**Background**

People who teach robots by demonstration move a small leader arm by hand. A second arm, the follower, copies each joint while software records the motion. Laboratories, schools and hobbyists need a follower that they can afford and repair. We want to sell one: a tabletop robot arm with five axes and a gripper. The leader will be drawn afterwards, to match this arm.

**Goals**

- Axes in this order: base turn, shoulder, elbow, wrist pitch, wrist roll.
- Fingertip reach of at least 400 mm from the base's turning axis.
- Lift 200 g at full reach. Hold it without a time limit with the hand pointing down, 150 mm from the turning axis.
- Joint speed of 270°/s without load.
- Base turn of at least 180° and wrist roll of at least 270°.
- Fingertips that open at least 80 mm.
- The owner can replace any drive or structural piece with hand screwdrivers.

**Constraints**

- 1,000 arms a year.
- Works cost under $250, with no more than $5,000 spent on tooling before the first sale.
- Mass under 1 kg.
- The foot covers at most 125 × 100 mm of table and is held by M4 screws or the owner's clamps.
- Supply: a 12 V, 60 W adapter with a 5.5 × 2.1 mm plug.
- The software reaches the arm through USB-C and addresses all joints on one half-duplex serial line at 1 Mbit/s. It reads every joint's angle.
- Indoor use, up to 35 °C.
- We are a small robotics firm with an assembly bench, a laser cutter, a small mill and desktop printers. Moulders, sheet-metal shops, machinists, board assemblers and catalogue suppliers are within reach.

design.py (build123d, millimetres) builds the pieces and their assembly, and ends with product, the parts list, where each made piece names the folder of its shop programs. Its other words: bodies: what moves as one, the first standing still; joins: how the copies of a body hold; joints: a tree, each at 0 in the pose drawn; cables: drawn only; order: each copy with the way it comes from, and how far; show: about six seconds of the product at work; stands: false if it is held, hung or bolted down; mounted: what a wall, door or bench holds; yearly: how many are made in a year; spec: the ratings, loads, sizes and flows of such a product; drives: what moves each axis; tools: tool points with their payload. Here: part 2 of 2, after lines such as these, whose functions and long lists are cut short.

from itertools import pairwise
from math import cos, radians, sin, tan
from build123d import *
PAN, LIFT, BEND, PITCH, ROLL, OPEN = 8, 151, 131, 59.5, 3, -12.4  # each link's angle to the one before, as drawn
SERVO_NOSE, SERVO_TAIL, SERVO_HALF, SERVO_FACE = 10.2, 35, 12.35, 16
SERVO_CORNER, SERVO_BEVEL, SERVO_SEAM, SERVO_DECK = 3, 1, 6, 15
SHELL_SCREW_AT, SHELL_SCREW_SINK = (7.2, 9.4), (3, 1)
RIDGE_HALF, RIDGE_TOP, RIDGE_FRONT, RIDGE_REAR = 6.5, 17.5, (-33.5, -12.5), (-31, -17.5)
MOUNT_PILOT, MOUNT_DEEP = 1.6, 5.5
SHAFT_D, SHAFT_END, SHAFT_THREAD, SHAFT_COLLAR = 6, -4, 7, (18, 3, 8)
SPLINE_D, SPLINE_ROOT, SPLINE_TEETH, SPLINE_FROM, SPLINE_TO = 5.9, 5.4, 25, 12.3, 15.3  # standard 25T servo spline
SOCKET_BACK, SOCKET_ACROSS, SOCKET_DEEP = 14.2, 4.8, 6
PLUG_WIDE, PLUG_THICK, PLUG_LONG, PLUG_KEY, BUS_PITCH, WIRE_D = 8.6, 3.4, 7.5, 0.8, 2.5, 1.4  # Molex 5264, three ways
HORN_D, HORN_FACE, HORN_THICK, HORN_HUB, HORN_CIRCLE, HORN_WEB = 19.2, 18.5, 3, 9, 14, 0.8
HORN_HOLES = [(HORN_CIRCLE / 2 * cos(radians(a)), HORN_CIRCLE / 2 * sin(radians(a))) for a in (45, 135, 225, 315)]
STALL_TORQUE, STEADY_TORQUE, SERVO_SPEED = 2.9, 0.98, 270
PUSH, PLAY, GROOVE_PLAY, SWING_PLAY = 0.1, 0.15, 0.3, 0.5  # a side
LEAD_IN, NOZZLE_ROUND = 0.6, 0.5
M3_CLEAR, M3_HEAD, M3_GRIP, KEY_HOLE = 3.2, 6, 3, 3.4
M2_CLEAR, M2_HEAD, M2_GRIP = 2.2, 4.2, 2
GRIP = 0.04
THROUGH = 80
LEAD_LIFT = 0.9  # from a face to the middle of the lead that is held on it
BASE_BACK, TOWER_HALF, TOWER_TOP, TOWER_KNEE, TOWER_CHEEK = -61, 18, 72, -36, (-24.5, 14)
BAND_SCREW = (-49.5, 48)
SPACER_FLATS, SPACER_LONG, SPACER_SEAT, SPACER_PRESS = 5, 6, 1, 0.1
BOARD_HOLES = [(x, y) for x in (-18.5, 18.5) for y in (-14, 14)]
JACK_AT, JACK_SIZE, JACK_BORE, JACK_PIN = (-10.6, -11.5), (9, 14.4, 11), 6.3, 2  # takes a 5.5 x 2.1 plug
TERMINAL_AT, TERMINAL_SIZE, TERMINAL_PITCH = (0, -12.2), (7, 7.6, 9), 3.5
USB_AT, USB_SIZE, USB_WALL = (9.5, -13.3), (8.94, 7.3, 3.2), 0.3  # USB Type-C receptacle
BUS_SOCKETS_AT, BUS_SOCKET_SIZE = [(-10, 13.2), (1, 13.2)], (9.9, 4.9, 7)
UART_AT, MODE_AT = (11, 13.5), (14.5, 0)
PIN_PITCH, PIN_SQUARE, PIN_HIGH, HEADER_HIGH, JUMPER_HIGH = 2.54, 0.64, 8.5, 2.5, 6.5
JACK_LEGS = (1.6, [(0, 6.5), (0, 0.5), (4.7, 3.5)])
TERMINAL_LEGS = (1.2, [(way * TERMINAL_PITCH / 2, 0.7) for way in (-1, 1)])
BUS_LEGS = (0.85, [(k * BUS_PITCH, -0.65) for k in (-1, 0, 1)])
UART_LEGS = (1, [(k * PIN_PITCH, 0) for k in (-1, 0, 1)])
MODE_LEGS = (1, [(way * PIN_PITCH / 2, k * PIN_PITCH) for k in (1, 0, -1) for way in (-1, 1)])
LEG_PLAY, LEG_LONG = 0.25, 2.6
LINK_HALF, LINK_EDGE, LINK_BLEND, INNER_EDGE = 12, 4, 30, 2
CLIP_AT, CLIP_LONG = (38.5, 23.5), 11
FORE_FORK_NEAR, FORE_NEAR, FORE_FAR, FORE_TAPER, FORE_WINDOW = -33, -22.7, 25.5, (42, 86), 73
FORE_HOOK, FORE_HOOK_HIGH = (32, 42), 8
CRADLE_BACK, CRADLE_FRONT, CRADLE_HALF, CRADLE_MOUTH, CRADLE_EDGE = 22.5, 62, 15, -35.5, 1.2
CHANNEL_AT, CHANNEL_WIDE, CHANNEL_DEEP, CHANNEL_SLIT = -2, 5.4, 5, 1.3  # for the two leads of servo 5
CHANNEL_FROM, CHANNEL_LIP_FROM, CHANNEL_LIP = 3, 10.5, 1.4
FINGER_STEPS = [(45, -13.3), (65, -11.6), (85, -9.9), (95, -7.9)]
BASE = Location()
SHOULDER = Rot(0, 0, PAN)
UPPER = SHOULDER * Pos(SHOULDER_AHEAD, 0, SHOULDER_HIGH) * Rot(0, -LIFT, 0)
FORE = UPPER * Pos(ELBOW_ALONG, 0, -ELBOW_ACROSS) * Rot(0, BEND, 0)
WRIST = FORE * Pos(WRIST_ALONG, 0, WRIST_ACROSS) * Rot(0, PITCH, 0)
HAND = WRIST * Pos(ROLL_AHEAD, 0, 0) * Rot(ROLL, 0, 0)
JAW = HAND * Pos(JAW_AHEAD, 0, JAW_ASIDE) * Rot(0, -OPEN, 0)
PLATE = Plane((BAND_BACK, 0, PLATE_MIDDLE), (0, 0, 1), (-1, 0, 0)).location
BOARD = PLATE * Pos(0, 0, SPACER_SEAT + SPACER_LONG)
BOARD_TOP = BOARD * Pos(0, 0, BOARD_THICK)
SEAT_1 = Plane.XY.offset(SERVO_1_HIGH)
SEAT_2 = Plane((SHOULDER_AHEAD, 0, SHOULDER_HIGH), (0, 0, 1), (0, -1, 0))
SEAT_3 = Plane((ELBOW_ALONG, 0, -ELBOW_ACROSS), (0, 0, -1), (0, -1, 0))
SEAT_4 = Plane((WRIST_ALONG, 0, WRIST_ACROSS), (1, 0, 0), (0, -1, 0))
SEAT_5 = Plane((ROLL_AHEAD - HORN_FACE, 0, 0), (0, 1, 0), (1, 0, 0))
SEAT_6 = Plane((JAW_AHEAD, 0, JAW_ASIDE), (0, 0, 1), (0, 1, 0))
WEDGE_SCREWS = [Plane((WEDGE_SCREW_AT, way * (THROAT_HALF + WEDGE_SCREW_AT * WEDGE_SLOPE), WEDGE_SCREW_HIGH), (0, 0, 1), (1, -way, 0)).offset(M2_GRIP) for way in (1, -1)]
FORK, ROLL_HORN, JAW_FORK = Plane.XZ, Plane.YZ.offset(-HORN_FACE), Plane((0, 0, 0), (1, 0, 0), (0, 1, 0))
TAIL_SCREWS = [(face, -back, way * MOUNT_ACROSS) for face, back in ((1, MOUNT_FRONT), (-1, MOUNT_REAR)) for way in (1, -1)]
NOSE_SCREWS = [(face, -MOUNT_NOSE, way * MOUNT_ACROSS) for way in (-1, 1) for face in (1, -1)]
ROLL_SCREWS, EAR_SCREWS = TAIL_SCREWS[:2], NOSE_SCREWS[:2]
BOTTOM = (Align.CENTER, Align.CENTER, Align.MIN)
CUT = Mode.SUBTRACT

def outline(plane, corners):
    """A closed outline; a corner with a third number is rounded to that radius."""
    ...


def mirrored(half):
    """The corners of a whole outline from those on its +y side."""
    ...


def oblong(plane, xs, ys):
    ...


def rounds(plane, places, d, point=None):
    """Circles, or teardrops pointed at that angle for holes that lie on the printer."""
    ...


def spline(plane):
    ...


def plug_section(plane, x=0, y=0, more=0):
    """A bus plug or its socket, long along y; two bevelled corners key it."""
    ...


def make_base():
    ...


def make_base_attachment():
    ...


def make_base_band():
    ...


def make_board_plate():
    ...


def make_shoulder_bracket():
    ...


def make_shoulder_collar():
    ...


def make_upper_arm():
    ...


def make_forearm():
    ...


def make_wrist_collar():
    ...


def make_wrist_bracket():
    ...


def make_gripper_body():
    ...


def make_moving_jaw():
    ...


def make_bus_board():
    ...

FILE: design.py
# Bought pieces


def make_servo_case():
    # Three shells round the motor, the 345:1 spur train, the shaft's bearings, the Hall encoder and the driver board
    with BuildPart() as case:
        extrude(oblong(Plane.XY, (-SERVO_TAIL, SERVO_NOSE), (-SERVO_HALF, SERVO_HALF)), SERVO_FACE, both=True)
        chamfer(case.edges().filter_by(Axis.Z).group_by(Axis.X)[0], SERVO_BEVEL)
        fillet(case.edges().filter_by(Axis.Z).group_by(Axis.X)[-1], SERVO_CORNER)
        for face, ridge in ((1, RIDGE_FRONT), (-1, RIDGE_REAR)):
            with BuildSketch(Plane.XY.offset(face * SERVO_SEAM)):
                Rectangle(THROUGH, THROUGH)
                add(outline(Plane.XY, mirrored([(0.3 - SERVO_TAIL, SERVO_HALF - 0.3, SERVO_CORNER), (SERVO_NOSE - 0.3, SERVO_HALF - 0.3, SERVO_CORNER)])), mode=CUT)
            extrude(amount=0.15, both=True, mode=CUT)
            with BuildSketch(Plane.XY.offset(face * SERVO_DECK)):
                Circle(HORN_D / 2 + GROOVE_PLAY)
                add(oblong(Plane.XY, (-SERVO_NOSE / 2, SERVO_NOSE), (-SERVO_HALF, SERVO_HALF)))
            extrude(amount=face * (SERVO_FACE - SERVO_DECK), mode=CUT)
            extrude(oblong(Plane.XY.offset(face * SERVO_FACE), ridge, (-RIDGE_HALF, RIDGE_HALF)), face * (RIDGE_TOP - SERVO_FACE))
            extrude(rounds(Plane.XY.offset(face * SERVO_DECK), mirrored([SHELL_SCREW_AT]), SHELL_SCREW_SINK[0]), -face * SHELL_SCREW_SINK[1], mode=CUT)
            mounts = [s[1:] for s in TAIL_SCREWS + NOSE_SCREWS if s[0] == face]
            extrude(rounds(Plane.XY.offset(face * SERVO_FACE), mounts, MOUNT_PILOT), -face * MOUNT_DEEP, mode=CUT)
        extrude(rounds(Plane.XY.offset(-SERVO_DECK), [(0, 0)], SHAFT_D), SERVO_DECK - RIDGE_TOP)  # the idler's boss
        chamfer(case.edges().filter_by(GeomType.CIRCLE).group_by(Axis.Z)[0], LEAD_IN / 2)
        for way in (1, -1):
            extrude(plug_section(Plane.XY.offset(-SERVO_FACE), -SOCKET_BACK, way * SOCKET_ACROSS), SOCKET_DEEP, mode=CUT)
        extrude(rounds(Plane.XY.offset(SPLINE_FROM - GROOVE_PLAY), [(0, 0)], HORN_HUB + 2 * GROOVE_PLAY), SERVO_FACE, mode=CUT)
        extrude(rounds(Plane.XY.offset(SHAFT_END - 0.5), [(0, 0)], SHAFT_D + 0.04), 2 * SERVO_FACE, mode=CUT)
        extrude(rounds(Plane.XY.offset(SHAFT_COLLAR[1] - 0.04), [(0, 0)], SHAFT_COLLAR[0] + 1), SHAFT_COLLAR[2] - SHAFT_COLLAR[1] + 0.08, mode=CUT)
    return case.part


def make_servo_output():
    with BuildPart() as shaft:
        extrude(rounds(Plane.XY.offset(SHAFT_END), [(0, 0)], SHAFT_D), SPLINE_FROM - SHAFT_END)
        extrude(rounds(Plane.XY.offset(SHAFT_COLLAR[1]), [(0, 0)], SHAFT_COLLAR[0]), SHAFT_COLLAR[2] - SHAFT_COLLAR[1])
        extrude(spline(Plane.XY.offset(SPLINE_FROM)), SPLINE_TO - SPLINE_FROM)
        extrude(rounds(Plane.XY.offset(SPLINE_TO), [(0, 0)], 3), -SHAFT_THREAD, mode=CUT)
    return shaft.part


def make_horn_disc(face):
    with BuildPart() as disc:
        extrude(rounds(Plane.XY.offset(face * HORN_FACE), [(0, 0)], HORN_D), -face * HORN_THICK)
        chamfer(disc.edges().filter_by(GeomType.CIRCLE), LEAD_IN / 2)
        extrude(rounds(Plane.XY, HORN_HOLES, 3), THROUGH, both=True, mode=CUT)
    return disc.part


def make_output_horn():
    with BuildPart() as horn:
        add(make_horn_disc(1))
        extrude(rounds(Plane.XY.offset(SPLINE_FROM), [(0, 0)], HORN_HUB), HORN_FACE - HORN_THICK - SPLINE_FROM)
        extrude(spline(Plane.XY.offset(SPLINE_FROM)), SPLINE_TO - SPLINE_FROM, mode=CUT)
        with Locations((0, 0, HORN_FACE)):
            CounterBoreHole(M3_CLEAR / 2, M3_HEAD / 2, HORN_FACE - SPLINE_TO - HORN_WEB)  # the centre screw lies sunk
    return horn.part


def make_idler_horn():
    # It can lie 0.5 further in on its boss: that is the fork's clearance, until its screws draw it out against the cheek
    with BuildPart() as horn:
        add(make_horn_disc(-1))
        Hole(SHAFT_D / 2 + 0.03)
    return horn.part


def make_pan_screw(d, length, head_d, head_high):
    with BuildPart() as screw:
        revolve(outline(Plane.XZ, [(0, -length), (0.4 * d, -length), (d / 2, 0.1 * d - length), (d / 2, 0), (head_d / 2, 0), (head_d / 2, head_high, head_high / 2), (0, head_high)]))
        with BuildSketch(Plane.XY.offset(head_high)):
            Rectangle(d, d / 4)
            Rectangle(d / 4, d)
        extrude(amount=-head_high / 2, mode=CUT)
    return screw.part


def make_horn_screw():
    return make_pan_screw(3, 6, 5.6, 2.4)


def make_case_screw():
    return make_pan_screw(2, 6, 3.8, 1.6)


def make_board_screw():
    return make_pan_screw(2.5, 4, 5, 2.1)


def make_spacer():
    with BuildPart() as spacer:
        with BuildSketch():
            RegularPolygon(SPACER_FLATS / 2, 6, major_radius=False)
            Circle(2.5 / 2, mode=CUT)
        extrude(amount=SPACER_LONG)
    return spacer.part


def make_bus_plug():
    """Its nose is at z = 0; the wires leave at its back."""
    with BuildPart() as plug:
        extrude(plug_section(Plane.XY, more=GRIP), PLUG_LONG)
        chamfer(plug.edges().group_by(Axis.Z)[0], LEAD_IN / 2)
        extrude(rounds(Plane.XY.offset(PLUG_LONG), [(0, k * BUS_PITCH) for k in (-1, 0, 1)], WIRE_D + 0.3), -PLUG_LONG / 2, mode=CUT)
    return plug.part


def add_legs(hole, places):
    extrude(rounds(Plane.XY, places, hole - LEG_PLAY), -LEG_LONG)


def make_bus_socket():
    with BuildPart() as socket:
        Box(*BUS_SOCKET_SIZE, align=BOTTOM)
        extrude(plug_section(Plane((0, 0, BUS_SOCKET_SIZE[2]), (0, 1, 0), (0, 0, 1))), -SOCKET_DEEP, mode=CUT)
        add_legs(*BUS_LEGS)
    return socket.part


def make_power_jack():
    wide, long, high = JACK_SIZE
    mouth, axis = Plane.XZ.offset(long / 2), (0, high - wide / 2)
    with BuildPart() as jack:
        extrude(outline(mouth, [(-wide / 2, 0), (wide / 2, 0), (wide / 2, high - 0.5, wide / 2 - 0.5), (-wide / 2, high - 0.5, wide / 2 - 0.5)]), -long)
        extrude(oblong(mouth, (-wide / 2, wide / 2), (0, high)), -long / 4)
        with BuildSketch(mouth):
            with Locations(axis):
                Circle(JACK_BORE / 2)
                Circle(JACK_PIN / 2, mode=CUT)
        extrude(amount=-wide, mode=CUT)
        extrude(rounds(Plane.XY, JACK_LEGS[1][2:], JACK_LEGS[0] - LEG_PLAY), high / 3)  # the side contact
        add_legs(*JACK_LEGS)
    return jack.part


def make_screw_terminal():
    wide, deep, high = TERMINAL_SIZE
    poles = (-TERMINAL_PITCH / 2, TERMINAL_PITCH / 2)
    with BuildPart() as terminal:
        Box(*TERMINAL_SIZE, align=BOTTOM)
        chamfer(terminal.edges().filter_by(Axis.X).group_by(Axis.Z)[-1], 1.6)
        extrude(rounds(Plane.XY.offset(high), [(x, 0) for x in poles], 2.6), -high / 4, mode=CUT)
        for x in poles:
            extrude(oblong(Plane.XZ.offset(deep / 2), (x - 1.1, x + 1.1), (1.5, high / 2)), -deep / 2, mode=CUT)
        add_legs(*TERMINAL_LEGS)
    return terminal.part


def make_usb_socket():
    wide, long, high = USB_SIZE
    mouth = Plane((0, -long / 2, high / 2), (1, 0, 0), (0, 1, 0))
    with BuildPart() as socket:
        with BuildSketch(mouth):
            SlotOverall(wide, high)
        extrude(amount=long)
        with BuildSketch(mouth):
            SlotOverall(wide - 2 * USB_WALL, high - 2 * USB_WALL)
            Rectangle(6.7, 0.7, mode=CUT)
        extrude(amount=long - 1, mode=CUT)
    return socket.part


def make_header(across, along, legs):
    with BuildPart() as header:
        Box(across * PIN_PITCH, along * PIN_PITCH, HEADER_HIGH, align=BOTTOM)
        with GridLocations(PIN_PITCH, PIN_PITCH, across, along):
            Box(PIN_SQUARE, PIN_SQUARE, PIN_HIGH, align=BOTTOM)
        add_legs(*legs)
    return header.part


def make_uart_header():
    return make_header(3, 1, UART_LEGS)


def make_mode_header():
    return make_header(2, 3, MODE_LEGS)


def make_jumper():
    with BuildPart() as jumper:
        Box(PIN_PITCH - 0.14, 2 * PIN_PITCH - 0.14, JUMPER_HIGH, align=BOTTOM)
        with GridLocations(PIN_PITCH, PIN_PITCH, 1, 2):
            Box(PIN_SQUARE - GRIP, PIN_SQUARE - GRIP, JUMPER_HIGH, align=BOTTOM, mode=CUT)
    return jumper.part


# Places of the copies


def facing(place, face, x, y, high):
    """A screw whose head bears at that height on one face of a servo."""
    return place * Pos(x, y, face * high) * Rot(0 if face > 0 else 180, 0, 0)


LINKS = {"base": BASE, "shoulder": SHOULDER, "upper arm": UPPER, "forearm": FORE, "wrist": WRIST, "hand": HAND, "jaw": JAW}
SERVOS = [link * seat.location for link, seat in zip(LINKS.values(), (SEAT_1, SEAT_2, SEAT_3, SEAT_4, SEAT_5, SEAT_6))]
HORNS = [link * fork.location for link, fork in zip(list(LINKS.values())[1:], (SEAT_1, FORK, FORK, FORK, ROLL_HORN, JAW_FORK))]
FORKED = [0, 1, 2, 3, 5]  # the roll axis has no idler
CASE_SCREWS = [(k, *screw) for k, screws in enumerate([TAIL_SCREWS] * 4 + [ROLL_SCREWS, TAIL_SCREWS + EAR_SCREWS]) for screw in screws]
FORK_SCREWS = [(k, face, *hole) for k in range(6) for face in ((1, -1) if k in FORKED else (1,)) for hole in HORN_HOLES]
BAND_SCREWS = [Plane((BAND_SCREW[0], way * (TOWER_HALF + M2_GRIP), BAND_SCREW[1]), z_dir=(0, way, 0)).location for way in (-1, 1)]
PLATE_SCREW = len(CASE_SCREWS) + len(BAND_SCREWS) + 1
BUS_SOCKETS = [BOARD_TOP * Pos(*at) for at in BUS_SOCKETS_AT]
# The chain in order: each servo's incoming and outgoing socket
SOCKETS = [(0, -1), (0, 1), (1, 1), (1, -1), (2, -1), (2, 1), (3, 1), (3, -1), (4, -1), (4, 1), (5, 1)]
PLUGS = [BUS_SOCKETS[0] * Pos(0, 0, BUS_SOCKET_SIZE[2] - SOCKET_DEEP) * Rot(0, 0, 90),
         *(facing(SERVOS[k], -1, -SOCKET_BACK, way * SOCKET_ACROSS, SERVO_FACE - SOCKET_DEEP) for k, way in SOCKETS)]

if __name__ == "__main__":
    case, output, output_horn, idler_horn = make_servo_case(), make_servo_output(), make_output_horn(), make_idler_horn()
    horn_screw, case_screw, board_screw, spacer = make_horn_screw(), make_case_screw(), make_board_screw(), make_spacer()
    plug, bus_socket, jumper = make_bus_plug(), make_bus_socket(), make_jumper()
    assembly = Compound(children=[
        BASE * make_base(),  # Base-1
        BASE * make_base_attachment(),  # Base attachment-1
        BASE * make_base_band(),  # Base band-1
        PLATE * make_board_plate(),  # Board plate-1
        SHOULDER * make_shoulder_bracket(),  # Shoulder bracket-1
        SERVOS[1] * make_shoulder_collar(),  # Shoulder collar-1
        UPPER * make_upper_arm(),  # Upper arm-1
        FORE * make_forearm(),  # Forearm-1
        SERVOS[3] * make_wrist_collar(),  # Wrist collar-1
        WRIST * make_wrist_bracket(),  # Wrist bracket-1
        HAND * make_gripper_body(),  # Gripper body-1
        JAW * make_moving_jaw(),  # Moving jaw-1
        *[place * case for place in SERVOS],  # Servo case
        *[place * output for place in HORNS],  # Servo output
        *[place * output_horn for place in HORNS],  # Output horn
        *[HORNS[k] * idler_horn for k in FORKED],  # Idler horn
        *[facing(HORNS[k], face, x, y, HORN_FACE + M3_GRIP) * horn_screw for k, face, x, y in FORK_SCREWS],  # Horn screw
        *[facing(place, 1, 0, 0, SPLINE_TO + HORN_WEB) * horn_screw for place in HORNS],  # Horn screw
        *[facing(SERVOS[k], face, x, y, SERVO_FACE + M2_GRIP) * case_screw for k, face, x, y in CASE_SCREWS],  # Case screw
        *[place * case_screw for place in BAND_SCREWS],  # Case screw
        PLATE * Pos(0, 0, M2_GRIP) * case_screw,  # Case screw-27
        *[seat.location * case_screw for seat in WEDGE_SCREWS],  # Case screw
        *[PLATE * Pos(x, y, SPACER_SEAT) * spacer for x, y in BOARD_HOLES],  # Spacer
        BOARD * make_bus_board(),  # Bus board-1
        *[BOARD_TOP * Pos(x, y) * board_screw for x, y in BOARD_HOLES],  # Board screw
        BOARD_TOP * Pos(*JACK_AT) * make_power_jack(),  # Power jack-1
        BOARD_TOP * Pos(*TERMINAL_AT) * make_screw_terminal(),  # Screw terminal-1
        BOARD_TOP * Pos(*USB_AT) * make_usb_socket(),  # USB socket-1
        *[place * bus_socket for place in BUS_SOCKETS],  # Bus socket
        BOARD_TOP * Pos(*UART_AT) * make_uart_header(),  # UART header-1
        BOARD_TOP * Pos(*MODE_AT) * make_mode_header(),  # Mode header-1
        *[BOARD_TOP * Pos(*MODE_AT) * Pos(way * PIN_PITCH / 2, -PIN_PITCH / 2, HEADER_HIGH) * jumper for way in (-1, 1)],  # Jumper
        *[place * plug for place in PLUGS],  # Bus plug
    ])


def spot(frame, *point):
    return (frame * Pos(*point)).position


def heading(frame, *way):
    return spot(frame, *way) - frame.position


def horn_screws(k, face=None):
    return [f"Horn screw-{n}" for n, s in enumerate(FORK_SCREWS, 1) if s[0] == k and face in (None, s[1])]


def case_screws(k, face=None):
    return [f"Case screw-{n}" for n, s in enumerate(CASE_SCREWS, 1) if s[0] == k and face in (None, s[1])]


def plugs(k):
    return [f"Bus plug-{n}" for n, s in enumerate(SOCKETS, 2) if s[0] == k]


def centre_screw(k):
    return f"Horn screw-{len(FORK_SCREWS) + k + 1}"


def idler(k):
    return [f"Idler horn-{FORKED.index(k) + 1}"] if k in FORKED else []


def carried(k):
    """What a link carries of servo k."""
    return [f"Servo case-{k + 1}", *case_screws(k), *plugs(k)]


def driven(k):
    """What turns with the output of servo k."""
    return [f"Servo output-{k + 1}", f"Output horn-{k + 1}", centre_screw(k), *idler(k), *horn_screws(k)]


def put(copies, frame, way, travel):
    return {"put": copies, "from": heading(frame, *way), "travel": travel}


def seat_servo(k, way=1):
    return put([f"Servo case-{k + 1}", f"Servo output-{k + 1}"], SERVOS[k], (way, 0, 0), 50)


def screw_down(screws, frames, k):
    return [put(screws(k, face), frames[k], (0, 0, face), 40) for face in (1, -1) if screws(k, face)]


def fit_horns(k):
    return [put([f"Output horn-{k + 1}"], HORNS[k], (0, 0, 1), 15), put([centre_screw(k)], HORNS[k], (0, 0, 1), 15),
            put(idler(k) + plugs(k), HORNS[k], (0, 0, -1), 12)]


def fit_link(name, frame, k):
    return [put([name], frame, (1, 0, 0), 40), *screw_down(horn_screws, HORNS, k)]


def held(link, start, end, across):
    """Two way points between which a clip keeps the lead straight and flat."""
    return [(link, *point, (Vector(end) - Vector(start)).normalized(), across) for point in (start, end)]


def lead(n, way_points):
    """The three wires of flat lead n, from plug to plug through (link, x, y, z) in each link's frame; it twists evenly between its plugs and clips."""
    first, last, end = PLUGS[2 * n], PLUGS[2 * n + 1], len(way_points) + 1
    links = [list(LINKS)[max(n - 1, 0)], *(p[0] for p in way_points), list(LINKS)[n]]
    points = [spot(first, 0, 0, PLUG_LONG), *(spot(LINKS[p[0]], *p[1:4]) for p in way_points), spot(last, 0, 0, PLUG_LONG)]
    fixed = {0: (heading(first, 0, 0, 1), heading(first, 0, 1, 0)),
             **{i: [heading(LINKS[p[0]], *v) for v in p[4:]] for i, p in enumerate(way_points, 1) if p[4:]},
             end: (heading(last, 0, 0, -1), heading(last, 0, 1, 0))}
    runs = [(b - a).normalized() for a, b in zip(points, points[1:])]
    ways = [fixed[i][0] if i in fixed else (runs[i - 1] + runs[i]).normalized() for i in range(end + 1)]
    across = [fixed[0][1]]
    for start, stop in pairwise(fixed):
        for way in ways[start + 1:stop + 1]:
            across.append((across[-1] - way * across[-1].dot(way)).normalized())
        twist = across[-1].get_signed_angle(fixed[stop][1], ways[stop])
        for i in range(start + 1, stop + 1):
            across[i] = across[i].rotate(Axis((0, 0, 0), ways[i]), twist * (i - start) / (stop - start))
    pitches = [BUS_PITCH, *[WIRE_D] * len(way_points), BUS_PITCH]
    return [{"d": WIRE_D, "finish": f"{colour} plastic", "through": [[link, point + v * k * pitch, way] for link, point, way, v, pitch in zip(links, points, ways, across, pitches)]}
            for k, colour in ((-1, "black"), (0, "red"), (1, "white"))]


IN_CLIP = [(CLIP_AT[0] + way * CLIP_LONG / 2, CLIP_AT[1], -LINK_HALF - LEAD_LIFT) for way in (-1, 1)]
IN_FORE_HOOK = [(x, FORE_FAR + LEAD_LIFT, FORE_HOOK_HIGH) for x in FORE_HOOK]
IN_CHANNELS = {way: [(CRADLE_BACK + CHANNEL_LIP + 1.5 * LEAD_LIFT, CHANNEL_AT, way * z) for z in (CHANNEL_LIP_FROM, CRADLE_HALF)] for way in (1, -1)}

# Leads 2 to 6 cross their joints in free loops of 180, 90, 63, 95 and 169, of which the ends of the ranges take 155, 72, 52, 85 and 145.
ROUTES = [
    [("base", -91, 13, 47), ("base", -92, 13, 35), ("base", -82, 6, 21), ("base", -72, -2, 6), ("base", -62, -6, 3), ("base", -46, -5, 3), ("base", -24, -4.8, 8), ("base", -15, -4.8, 17)],
    [("base", -14.5, 5, 23), ("base", -14.5, 8, 18.5), ("base", -13, 18, 17.5), ("shoulder", 36, 32, 27), ("shoulder", 43, 30, 43), ("shoulder", 42, 30, 67.5),
     ("shoulder", 31.5, 31.5, 79), ("shoulder", 21.5, 34, 85), ("shoulder", 22.5, 35, 102), ("shoulder", 25, 21, 103.5)],
    [("shoulder", 34.5, 21.5, 103.5), ("shoulder", 34.5, 38.5, 108.5), ("upper arm", -5, 44, -10.5), ("upper arm", 11.5, 37.5, -20), ("upper arm", 21, 31, -14.5),
     *held("upper arm", *IN_CLIP, (0, -1, 0)), ("upper arm", 63, 30, -17), ("upper arm", 82, 32, -18), ("upper arm", 99.5, 32, -14.5), ("upper arm", 107, 25, -13.5)],
    [("upper arm", 114.5, 24, -13), ("upper arm", 115, 33, -19.5), ("forearm", 5, 36, -1.5), ("forearm", 20, 30, 5),
     *held("forearm", *IN_FORE_HOOK, (0, 0, -1)), ("forearm", 70, 29, 7.5), ("forearm", 94, 32, 9), ("forearm", 114, 34, 10), ("forearm", 120.5, 28, 10)],
    [("forearm", 121, 28.5, 0.5), ("forearm", 120.5, 35, -6), ("forearm", 122.5, 33.5, -20), ("wrist", 29.5, 21.5, -36), ("wrist", 30, 8, -33.5), ("wrist", 27, -1, -24),
     *held("wrist", *IN_CHANNELS[-1][::-1], (0, -1, 0)), ("wrist", 21, -2.5, -5), ("wrist", 17.5, -8.5, -3.5), ("wrist", 20, -13, -4)],
    [("wrist", 20.5, -13, 3), ("wrist", 17.5, -8, 2), ("wrist", 20, -2.5, 3.5), *held("wrist", *IN_CHANNELS[1], (0, 1, 0)),
     ("wrist", 24, -3.5, 21.5), ("wrist", 18, -10, 26), ("wrist", 13, -22, 23.5), ("wrist", 12, -38, 16.5), ("wrist", 13, -55, 8.5), ("wrist", 20, -66, 3.5), ("wrist", 34, -65, 2),
     ("wrist", 52, -53, 3), ("hand", 8, -40, 5), ("hand", 19, -32, 5.5), ("hand", 26, -25, 5.5)],
]
JOINTS = [("base", SHOULDER, (0, 0, 1), (-110, 110), PAN), ("shoulder", UPPER, (0, -1, 0), (-10, 190), LIFT), ("elbow", FORE, (0, 1, 0), (-10, 180), BEND),
          ("wrist pitch", WRIST, (0, 1, 0), (-95, 95), PITCH), ("wrist roll", HAND, (1, 0, 0), (-160, 160), ROLL), ("jaw", JAW, (0, -1, 0), (OPEN, OPEN + 110), OPEN)]
PRINTS = ["Base", "Base attachment", "Base band", "Board plate", "Shoulder bracket", "Shoulder collar", "Upper arm", "Forearm", "Wrist collar", "Wrist bracket", "Gripper body", "Moving jaw"]
CONNECTORS = ["Power jack-1", "Screw terminal-1", "USB socket-1", "Bus socket-1", "Bus socket-2", "UART header-1", "Mode header-1"]
SPACERS, BOARD_SCREWS = ([f"{name}-{n}" for n in range(1, len(BOARD_HOLES) + 1)] for name in ("Spacer", "Board screw"))
SERVO = "Feetech STS3215 bus servo 12 V 2.7 A, 345:1, 12-bit magnetic encoder"
AT_TABLE = {"shoulder": -70, "elbow": -25, "wrist pitch": 5}


def tapped(d, pitch, places, start, end):
    return [{"male": False, "d": d, "pitch": pitch, "from": [x, y, start], "to": [x, y, end]} for x, y in places]


product = {
    "name": "Five-axis printed servo arm with gripper (follower)",
    "yearly": 1000,
    "pieces": {
        **{name: {"folder": name.lower().replace(" ", "_"), "material": "ASA", "finish": "white plastic"} for name in PRINTS},
        "Bus board": {"folder": "bus_board", "material": "FR4", "finish": "black plastic"},
        "Servo case": {"bought": SERVO, "finish": "black plastic", "material": "PA6-GF30", "grams": 50},
        "Servo output": {"bought": SERVO, "finish": "brass", "material": "brass C360", "grams": 5, "threads": tapped(3, 0.5, [(0, 0)], SPLINE_TO, SPLINE_TO - SHAFT_THREAD)},
        "Output horn": {"bought": "servo horn 25T, 19.2 disc, 4 x M3 on 14", "finish": "aluminium", "material": "aluminium 6061-T6", "grams": 2.2,
                        "threads": tapped(3, 0.5, HORN_HOLES, HORN_FACE, HORN_FACE - HORN_THICK)},
        "Idler horn": {"bought": "servo idler horn, bore 6, 19.2 disc, 4 x M3 on 14", "finish": "aluminium", "material": "aluminium 6061-T6", "grams": 1.9,
                       "threads": tapped(3, 0.5, HORN_HOLES, -HORN_FACE, HORN_THICK - HORN_FACE)},
        "Horn screw": {"bought": "ISO7045 M3x6"},  # with a nylon locking patch
        "Case screw": {"bought": "TAPPING 2x6"},
        "Board screw": {"bought": "ISO7045 M2.5x4"},
        "Spacer": {"bought": "hex spacer M2.5 x 6, female, 5 across flats", "finish": "brass", "material": "brass C360", "grams": 0.8, "threads": tapped(2.5, 0.45, [(0, 0)], SPACER_LONG, 0)},
        "Power jack": {"bought": "DC jack 5.5 x 2.1, 24 V 5 A, PJ-102AH", "finish": "black plastic", "material": "PBT-GF30", "grams": 1.4},
        "Screw terminal": {"bought": "terminal block 2 x 3.5 mm, 10 A", "finish": "green plastic", "material": "PA6", "grams": 1},
        "USB socket": {"bought": "USB-C receptacle, 16 pins", "finish": "stainless steel", "material": "stainless steel 304", "grams": 0.7},
        "Bus socket": {"bought": "Molex 5267 header, 3 x 2.5 mm", "finish": "#ebe6d4 plastic", "material": "PA6", "grams": 0.3},
        "UART header": {"bought": "pin header 1 x 3, 2.54 mm", "finish": "black plastic", "material": "PBT-GF30", "grams": 0.2},
        "Mode header": {"bought": "pin header 2 x 3, 2.54 mm", "finish": "black plastic", "material": "PBT-GF30", "grams": 0.4},
        "Jumper": {"bought": "jumper link 2.54 mm", "finish": "yellow plastic", "material": "PBT-GF30", "grams": 0.1},
        "Bus plug": {"bought": "Molex 5264 plug, 3 x 2.5 mm, crimped on a 22 AWG lead", "finish": "white plastic", "material": "PA6", "grams": 0.3},
    },
    "bodies": {
        "base": ["Base-1", "Base attachment-1", "Base band-1", "Board plate-1", "Bus board-1", *carried(0)],
        "shoulder": ["Shoulder bracket-1", "Shoulder collar-1", *driven(0), *carried(1)],
        "upper arm": ["Upper arm-1", *driven(1), *carried(2)],
        "forearm": ["Forearm-1", "Wrist collar-1", *driven(2), *carried(3)],
        "wrist": ["Wrist bracket-1", *driven(3), *carried(4)],
        "hand": ["Gripper body-1", *driven(4), *carried(5)],
        "jaw": ["Moving jaw-1", *driven(5)],
    },
    "joins": [
        *[[name, "Board plate-1", "press"] for name in SPACERS],
        *[[collar, link, "press"] for collar, link in (("Shoulder collar-1", "Shoulder bracket-1"), ("Wrist collar-1", "Forearm-1"))],
        *[[name, "Bus board-1", "solder"] for name in CONNECTORS],
        # Jumpers and plugs are pushed on by hand and held by their sprung contacts
        *[[f"Jumper-{n}", "Mode header-1", "press"] for n in (1, 2)],
        ["Bus plug-1", "Bus socket-1", "press"],
        *[[name, f"Servo case-{k + 1}", "press"] for k in range(6) for name in plugs(k)],
    ],
    # Each range is free between its own two links; the controller keeps the hand off base, shoulder and table.
    "joints": [{"name": name, "type": "hinge", "on": on, "moves": moves, "at": frame.position, "axis": heading(frame, *axis), "range": [end - drawn for end in travel]}
               for (name, frame, axis, travel, drawn), on, moves in zip(JOINTS, LINKS, list(LINKS)[1:])],
    "drives": [{"joint": joint[0], "by": [f"Servo case-{n}", f"Servo output-{n}"], "rated": STEADY_TORQUE, "peak": STALL_TORQUE, "speed": SERVO_SPEED, "brake": False}
               for n, joint in enumerate(JOINTS, 1)],
    # With the hand pointing down, shoulder and elbow hold the payload steadily to 200 from the base axis.
    # At full reach they lift it (1.8 and 1.1 N m), but can't hold it for long.
    "tools": [{"on": "Gripper body-1", "at": spot(HAND, 98, 0, FINGER_STEPS[-1][1]), "payload_kg": 0.2}],
    # 12 V, 5 A: from a plug-in adapter through the jack (or the terminal), a 3 A resettable fuse and a polarity MOSFET to both bus sockets, with a 13 V clamp.
    # 3.3 V, 30 mA: from the board's regulator to its USB bridge, bus buffers and lamp.
    # Each servo holds its own H-bridge, Hall encoder and controller, and takes 12 V, ground and 1 Mbit/s data from the chain:
    # lead 1 board to base, 2 to shoulder, 3 to elbow, 4 to wrist pitch, 5 to wrist roll, 6 to jaw (22 AWG, 3 A contacts).
    # A winding (4.4 ohm) takes 0.9 A at its steady torque and 2.7 A at stall. Its bridge is pulsed, so a servo that holds draws I x I x R / V from the lead.
    # The jaw servo closes at half its torque; its overload setting then eases it to 0.5 N m.
    # With the payload gripped at full reach lead 1 carries 1.8 A: shoulder 1, jaw 0.1, elbow and wrist 0.5, logic 0.2.
    # Peaks up to the adapter's 5 A pass for seconds; longer ones trip the fuse or a servo's own overload cut-out.
    # The arm has no brake or fan. A latching stop button in the supply lead, outside this model, cuts the 12 V to all servos.
    "cables": [wire for n, route in enumerate(ROUTES) for wire in lead(n, route)],
    # The work is turned so that an idler goes on from above (the base on its head), and stays so until the fork is over it.
    # Part of the idler's rim stays bare in the fork: it is turned there until its holes show through the cheek.
    "order": [
        {"put": ["Base-1"]},
        seat_servo(0), *screw_down(case_screws, SERVOS, 0),
        put(["Base band-1"], BASE, (0, 0, 1), 40),
        *[put([f"Case screw-{len(CASE_SCREWS) + n}"], place, (0, 0, 1), 15) for n, place in enumerate(BAND_SCREWS, 1)],
        *fit_horns(0), *fit_link("Shoulder bracket-1", SHOULDER, 0),
        put(["Base attachment-1"], BASE, (1, 0, 0), 40),
        *[put([f"Case screw-{n}"], seat.location, (0, 0, 1), 15) for n, seat in enumerate(WEDGE_SCREWS, PLATE_SCREW + 1)],
        seat_servo(1), put(["Shoulder collar-1"], SERVOS[1], (1, 0, 0), 60), *screw_down(case_screws, SERVOS, 1),
        *fit_horns(1), *fit_link("Upper arm-1", UPPER, 1),
        seat_servo(2), *screw_down(case_screws, SERVOS, 2),
        *fit_horns(2), *fit_link("Forearm-1", FORE, 2),
        seat_servo(3), put(["Wrist collar-1"], SERVOS[3], (1, 0, 0), 60), *screw_down(case_screws, SERVOS, 3), *fit_horns(3),
        {"group": "wrist", "steps": [{"put": ["Wrist bracket-1"]}, seat_servo(4, -1), *screw_down(case_screws, SERVOS, 4), *fit_horns(4)]},
        *fit_link("@wrist", WRIST, 3), *fit_link("Gripper body-1", HAND, 4),
        seat_servo(5), *screw_down(case_screws, SERVOS, 5),
        *fit_horns(5), *fit_link("Moving jaw-1", HAND, 5),
        {"group": "plate", "steps": [{"put": ["Board plate-1"]}, put(SPACERS, PLATE, (0, 0, 1), 10)]},
        put(["@plate"], BASE, (0, 1, 0), 50), put([f"Case screw-{PLATE_SCREW}"], PLATE, (0, 0, 1), 15),
        {"group": "board", "steps": [{"put": ["Bus board-1"]}, put(CONNECTORS, BOARD, (0, 0, 1), 15), *[put([f"Jumper-{n}"], BOARD, (0, 0, 1), 15) for n in (1, 2)]]},
        put(["@board"], PLATE, (0, 0, 1), 15), put(BOARD_SCREWS, PLATE, (0, 0, 1), 20),
        put(["Bus plug-1"], BOARD, (0, 0, 1), 15),
    ],
    "show": [
        {"move": {"base": -48, "shoulder": -45, "elbow": -50, "wrist pitch": -45, "jaw": 60}, "seconds": 1},
        {"move": AT_TABLE, "seconds": 0.7},
        {"move": {"jaw": 10}, "seconds": 0.4},
        {"move": {"shoulder": -35, "elbow": -20, "wrist pitch": 25}, "seconds": 0.7},
        {"move": {"base": 62, "wrist roll": 90}, "seconds": 1.1},
        {"move": AT_TABLE, "seconds": 0.7},
        {"move": {"jaw": 60}, "seconds": 0.4},
        {"move": {"base": 0, "shoulder": 0, "elbow": 0, "wrist pitch": 0, "wrist roll": 0, "jaw": 0}, "seconds": 1.2},
    ],
    "stands": False,
    "mounted": ["Base-1"],  # clamped or bolted to the table by its wings, since it would tip
    "spec": {"grams": 710, "volts": 12, "watts": 60, "loads": [
        *[{"joint": joint[0], "newton_metres": STALL_TORQUE} for joint in JOINTS],
        {"on": "Power jack-1", "newtons": 20, "way": [0, 1, 0]},  # the supply plug going in
        {"on": "Bus socket-1", "newtons": 20, "way": [-1, 0, 0]},  # a bus plug coming out, which pulls on the spacers
    ]},
}
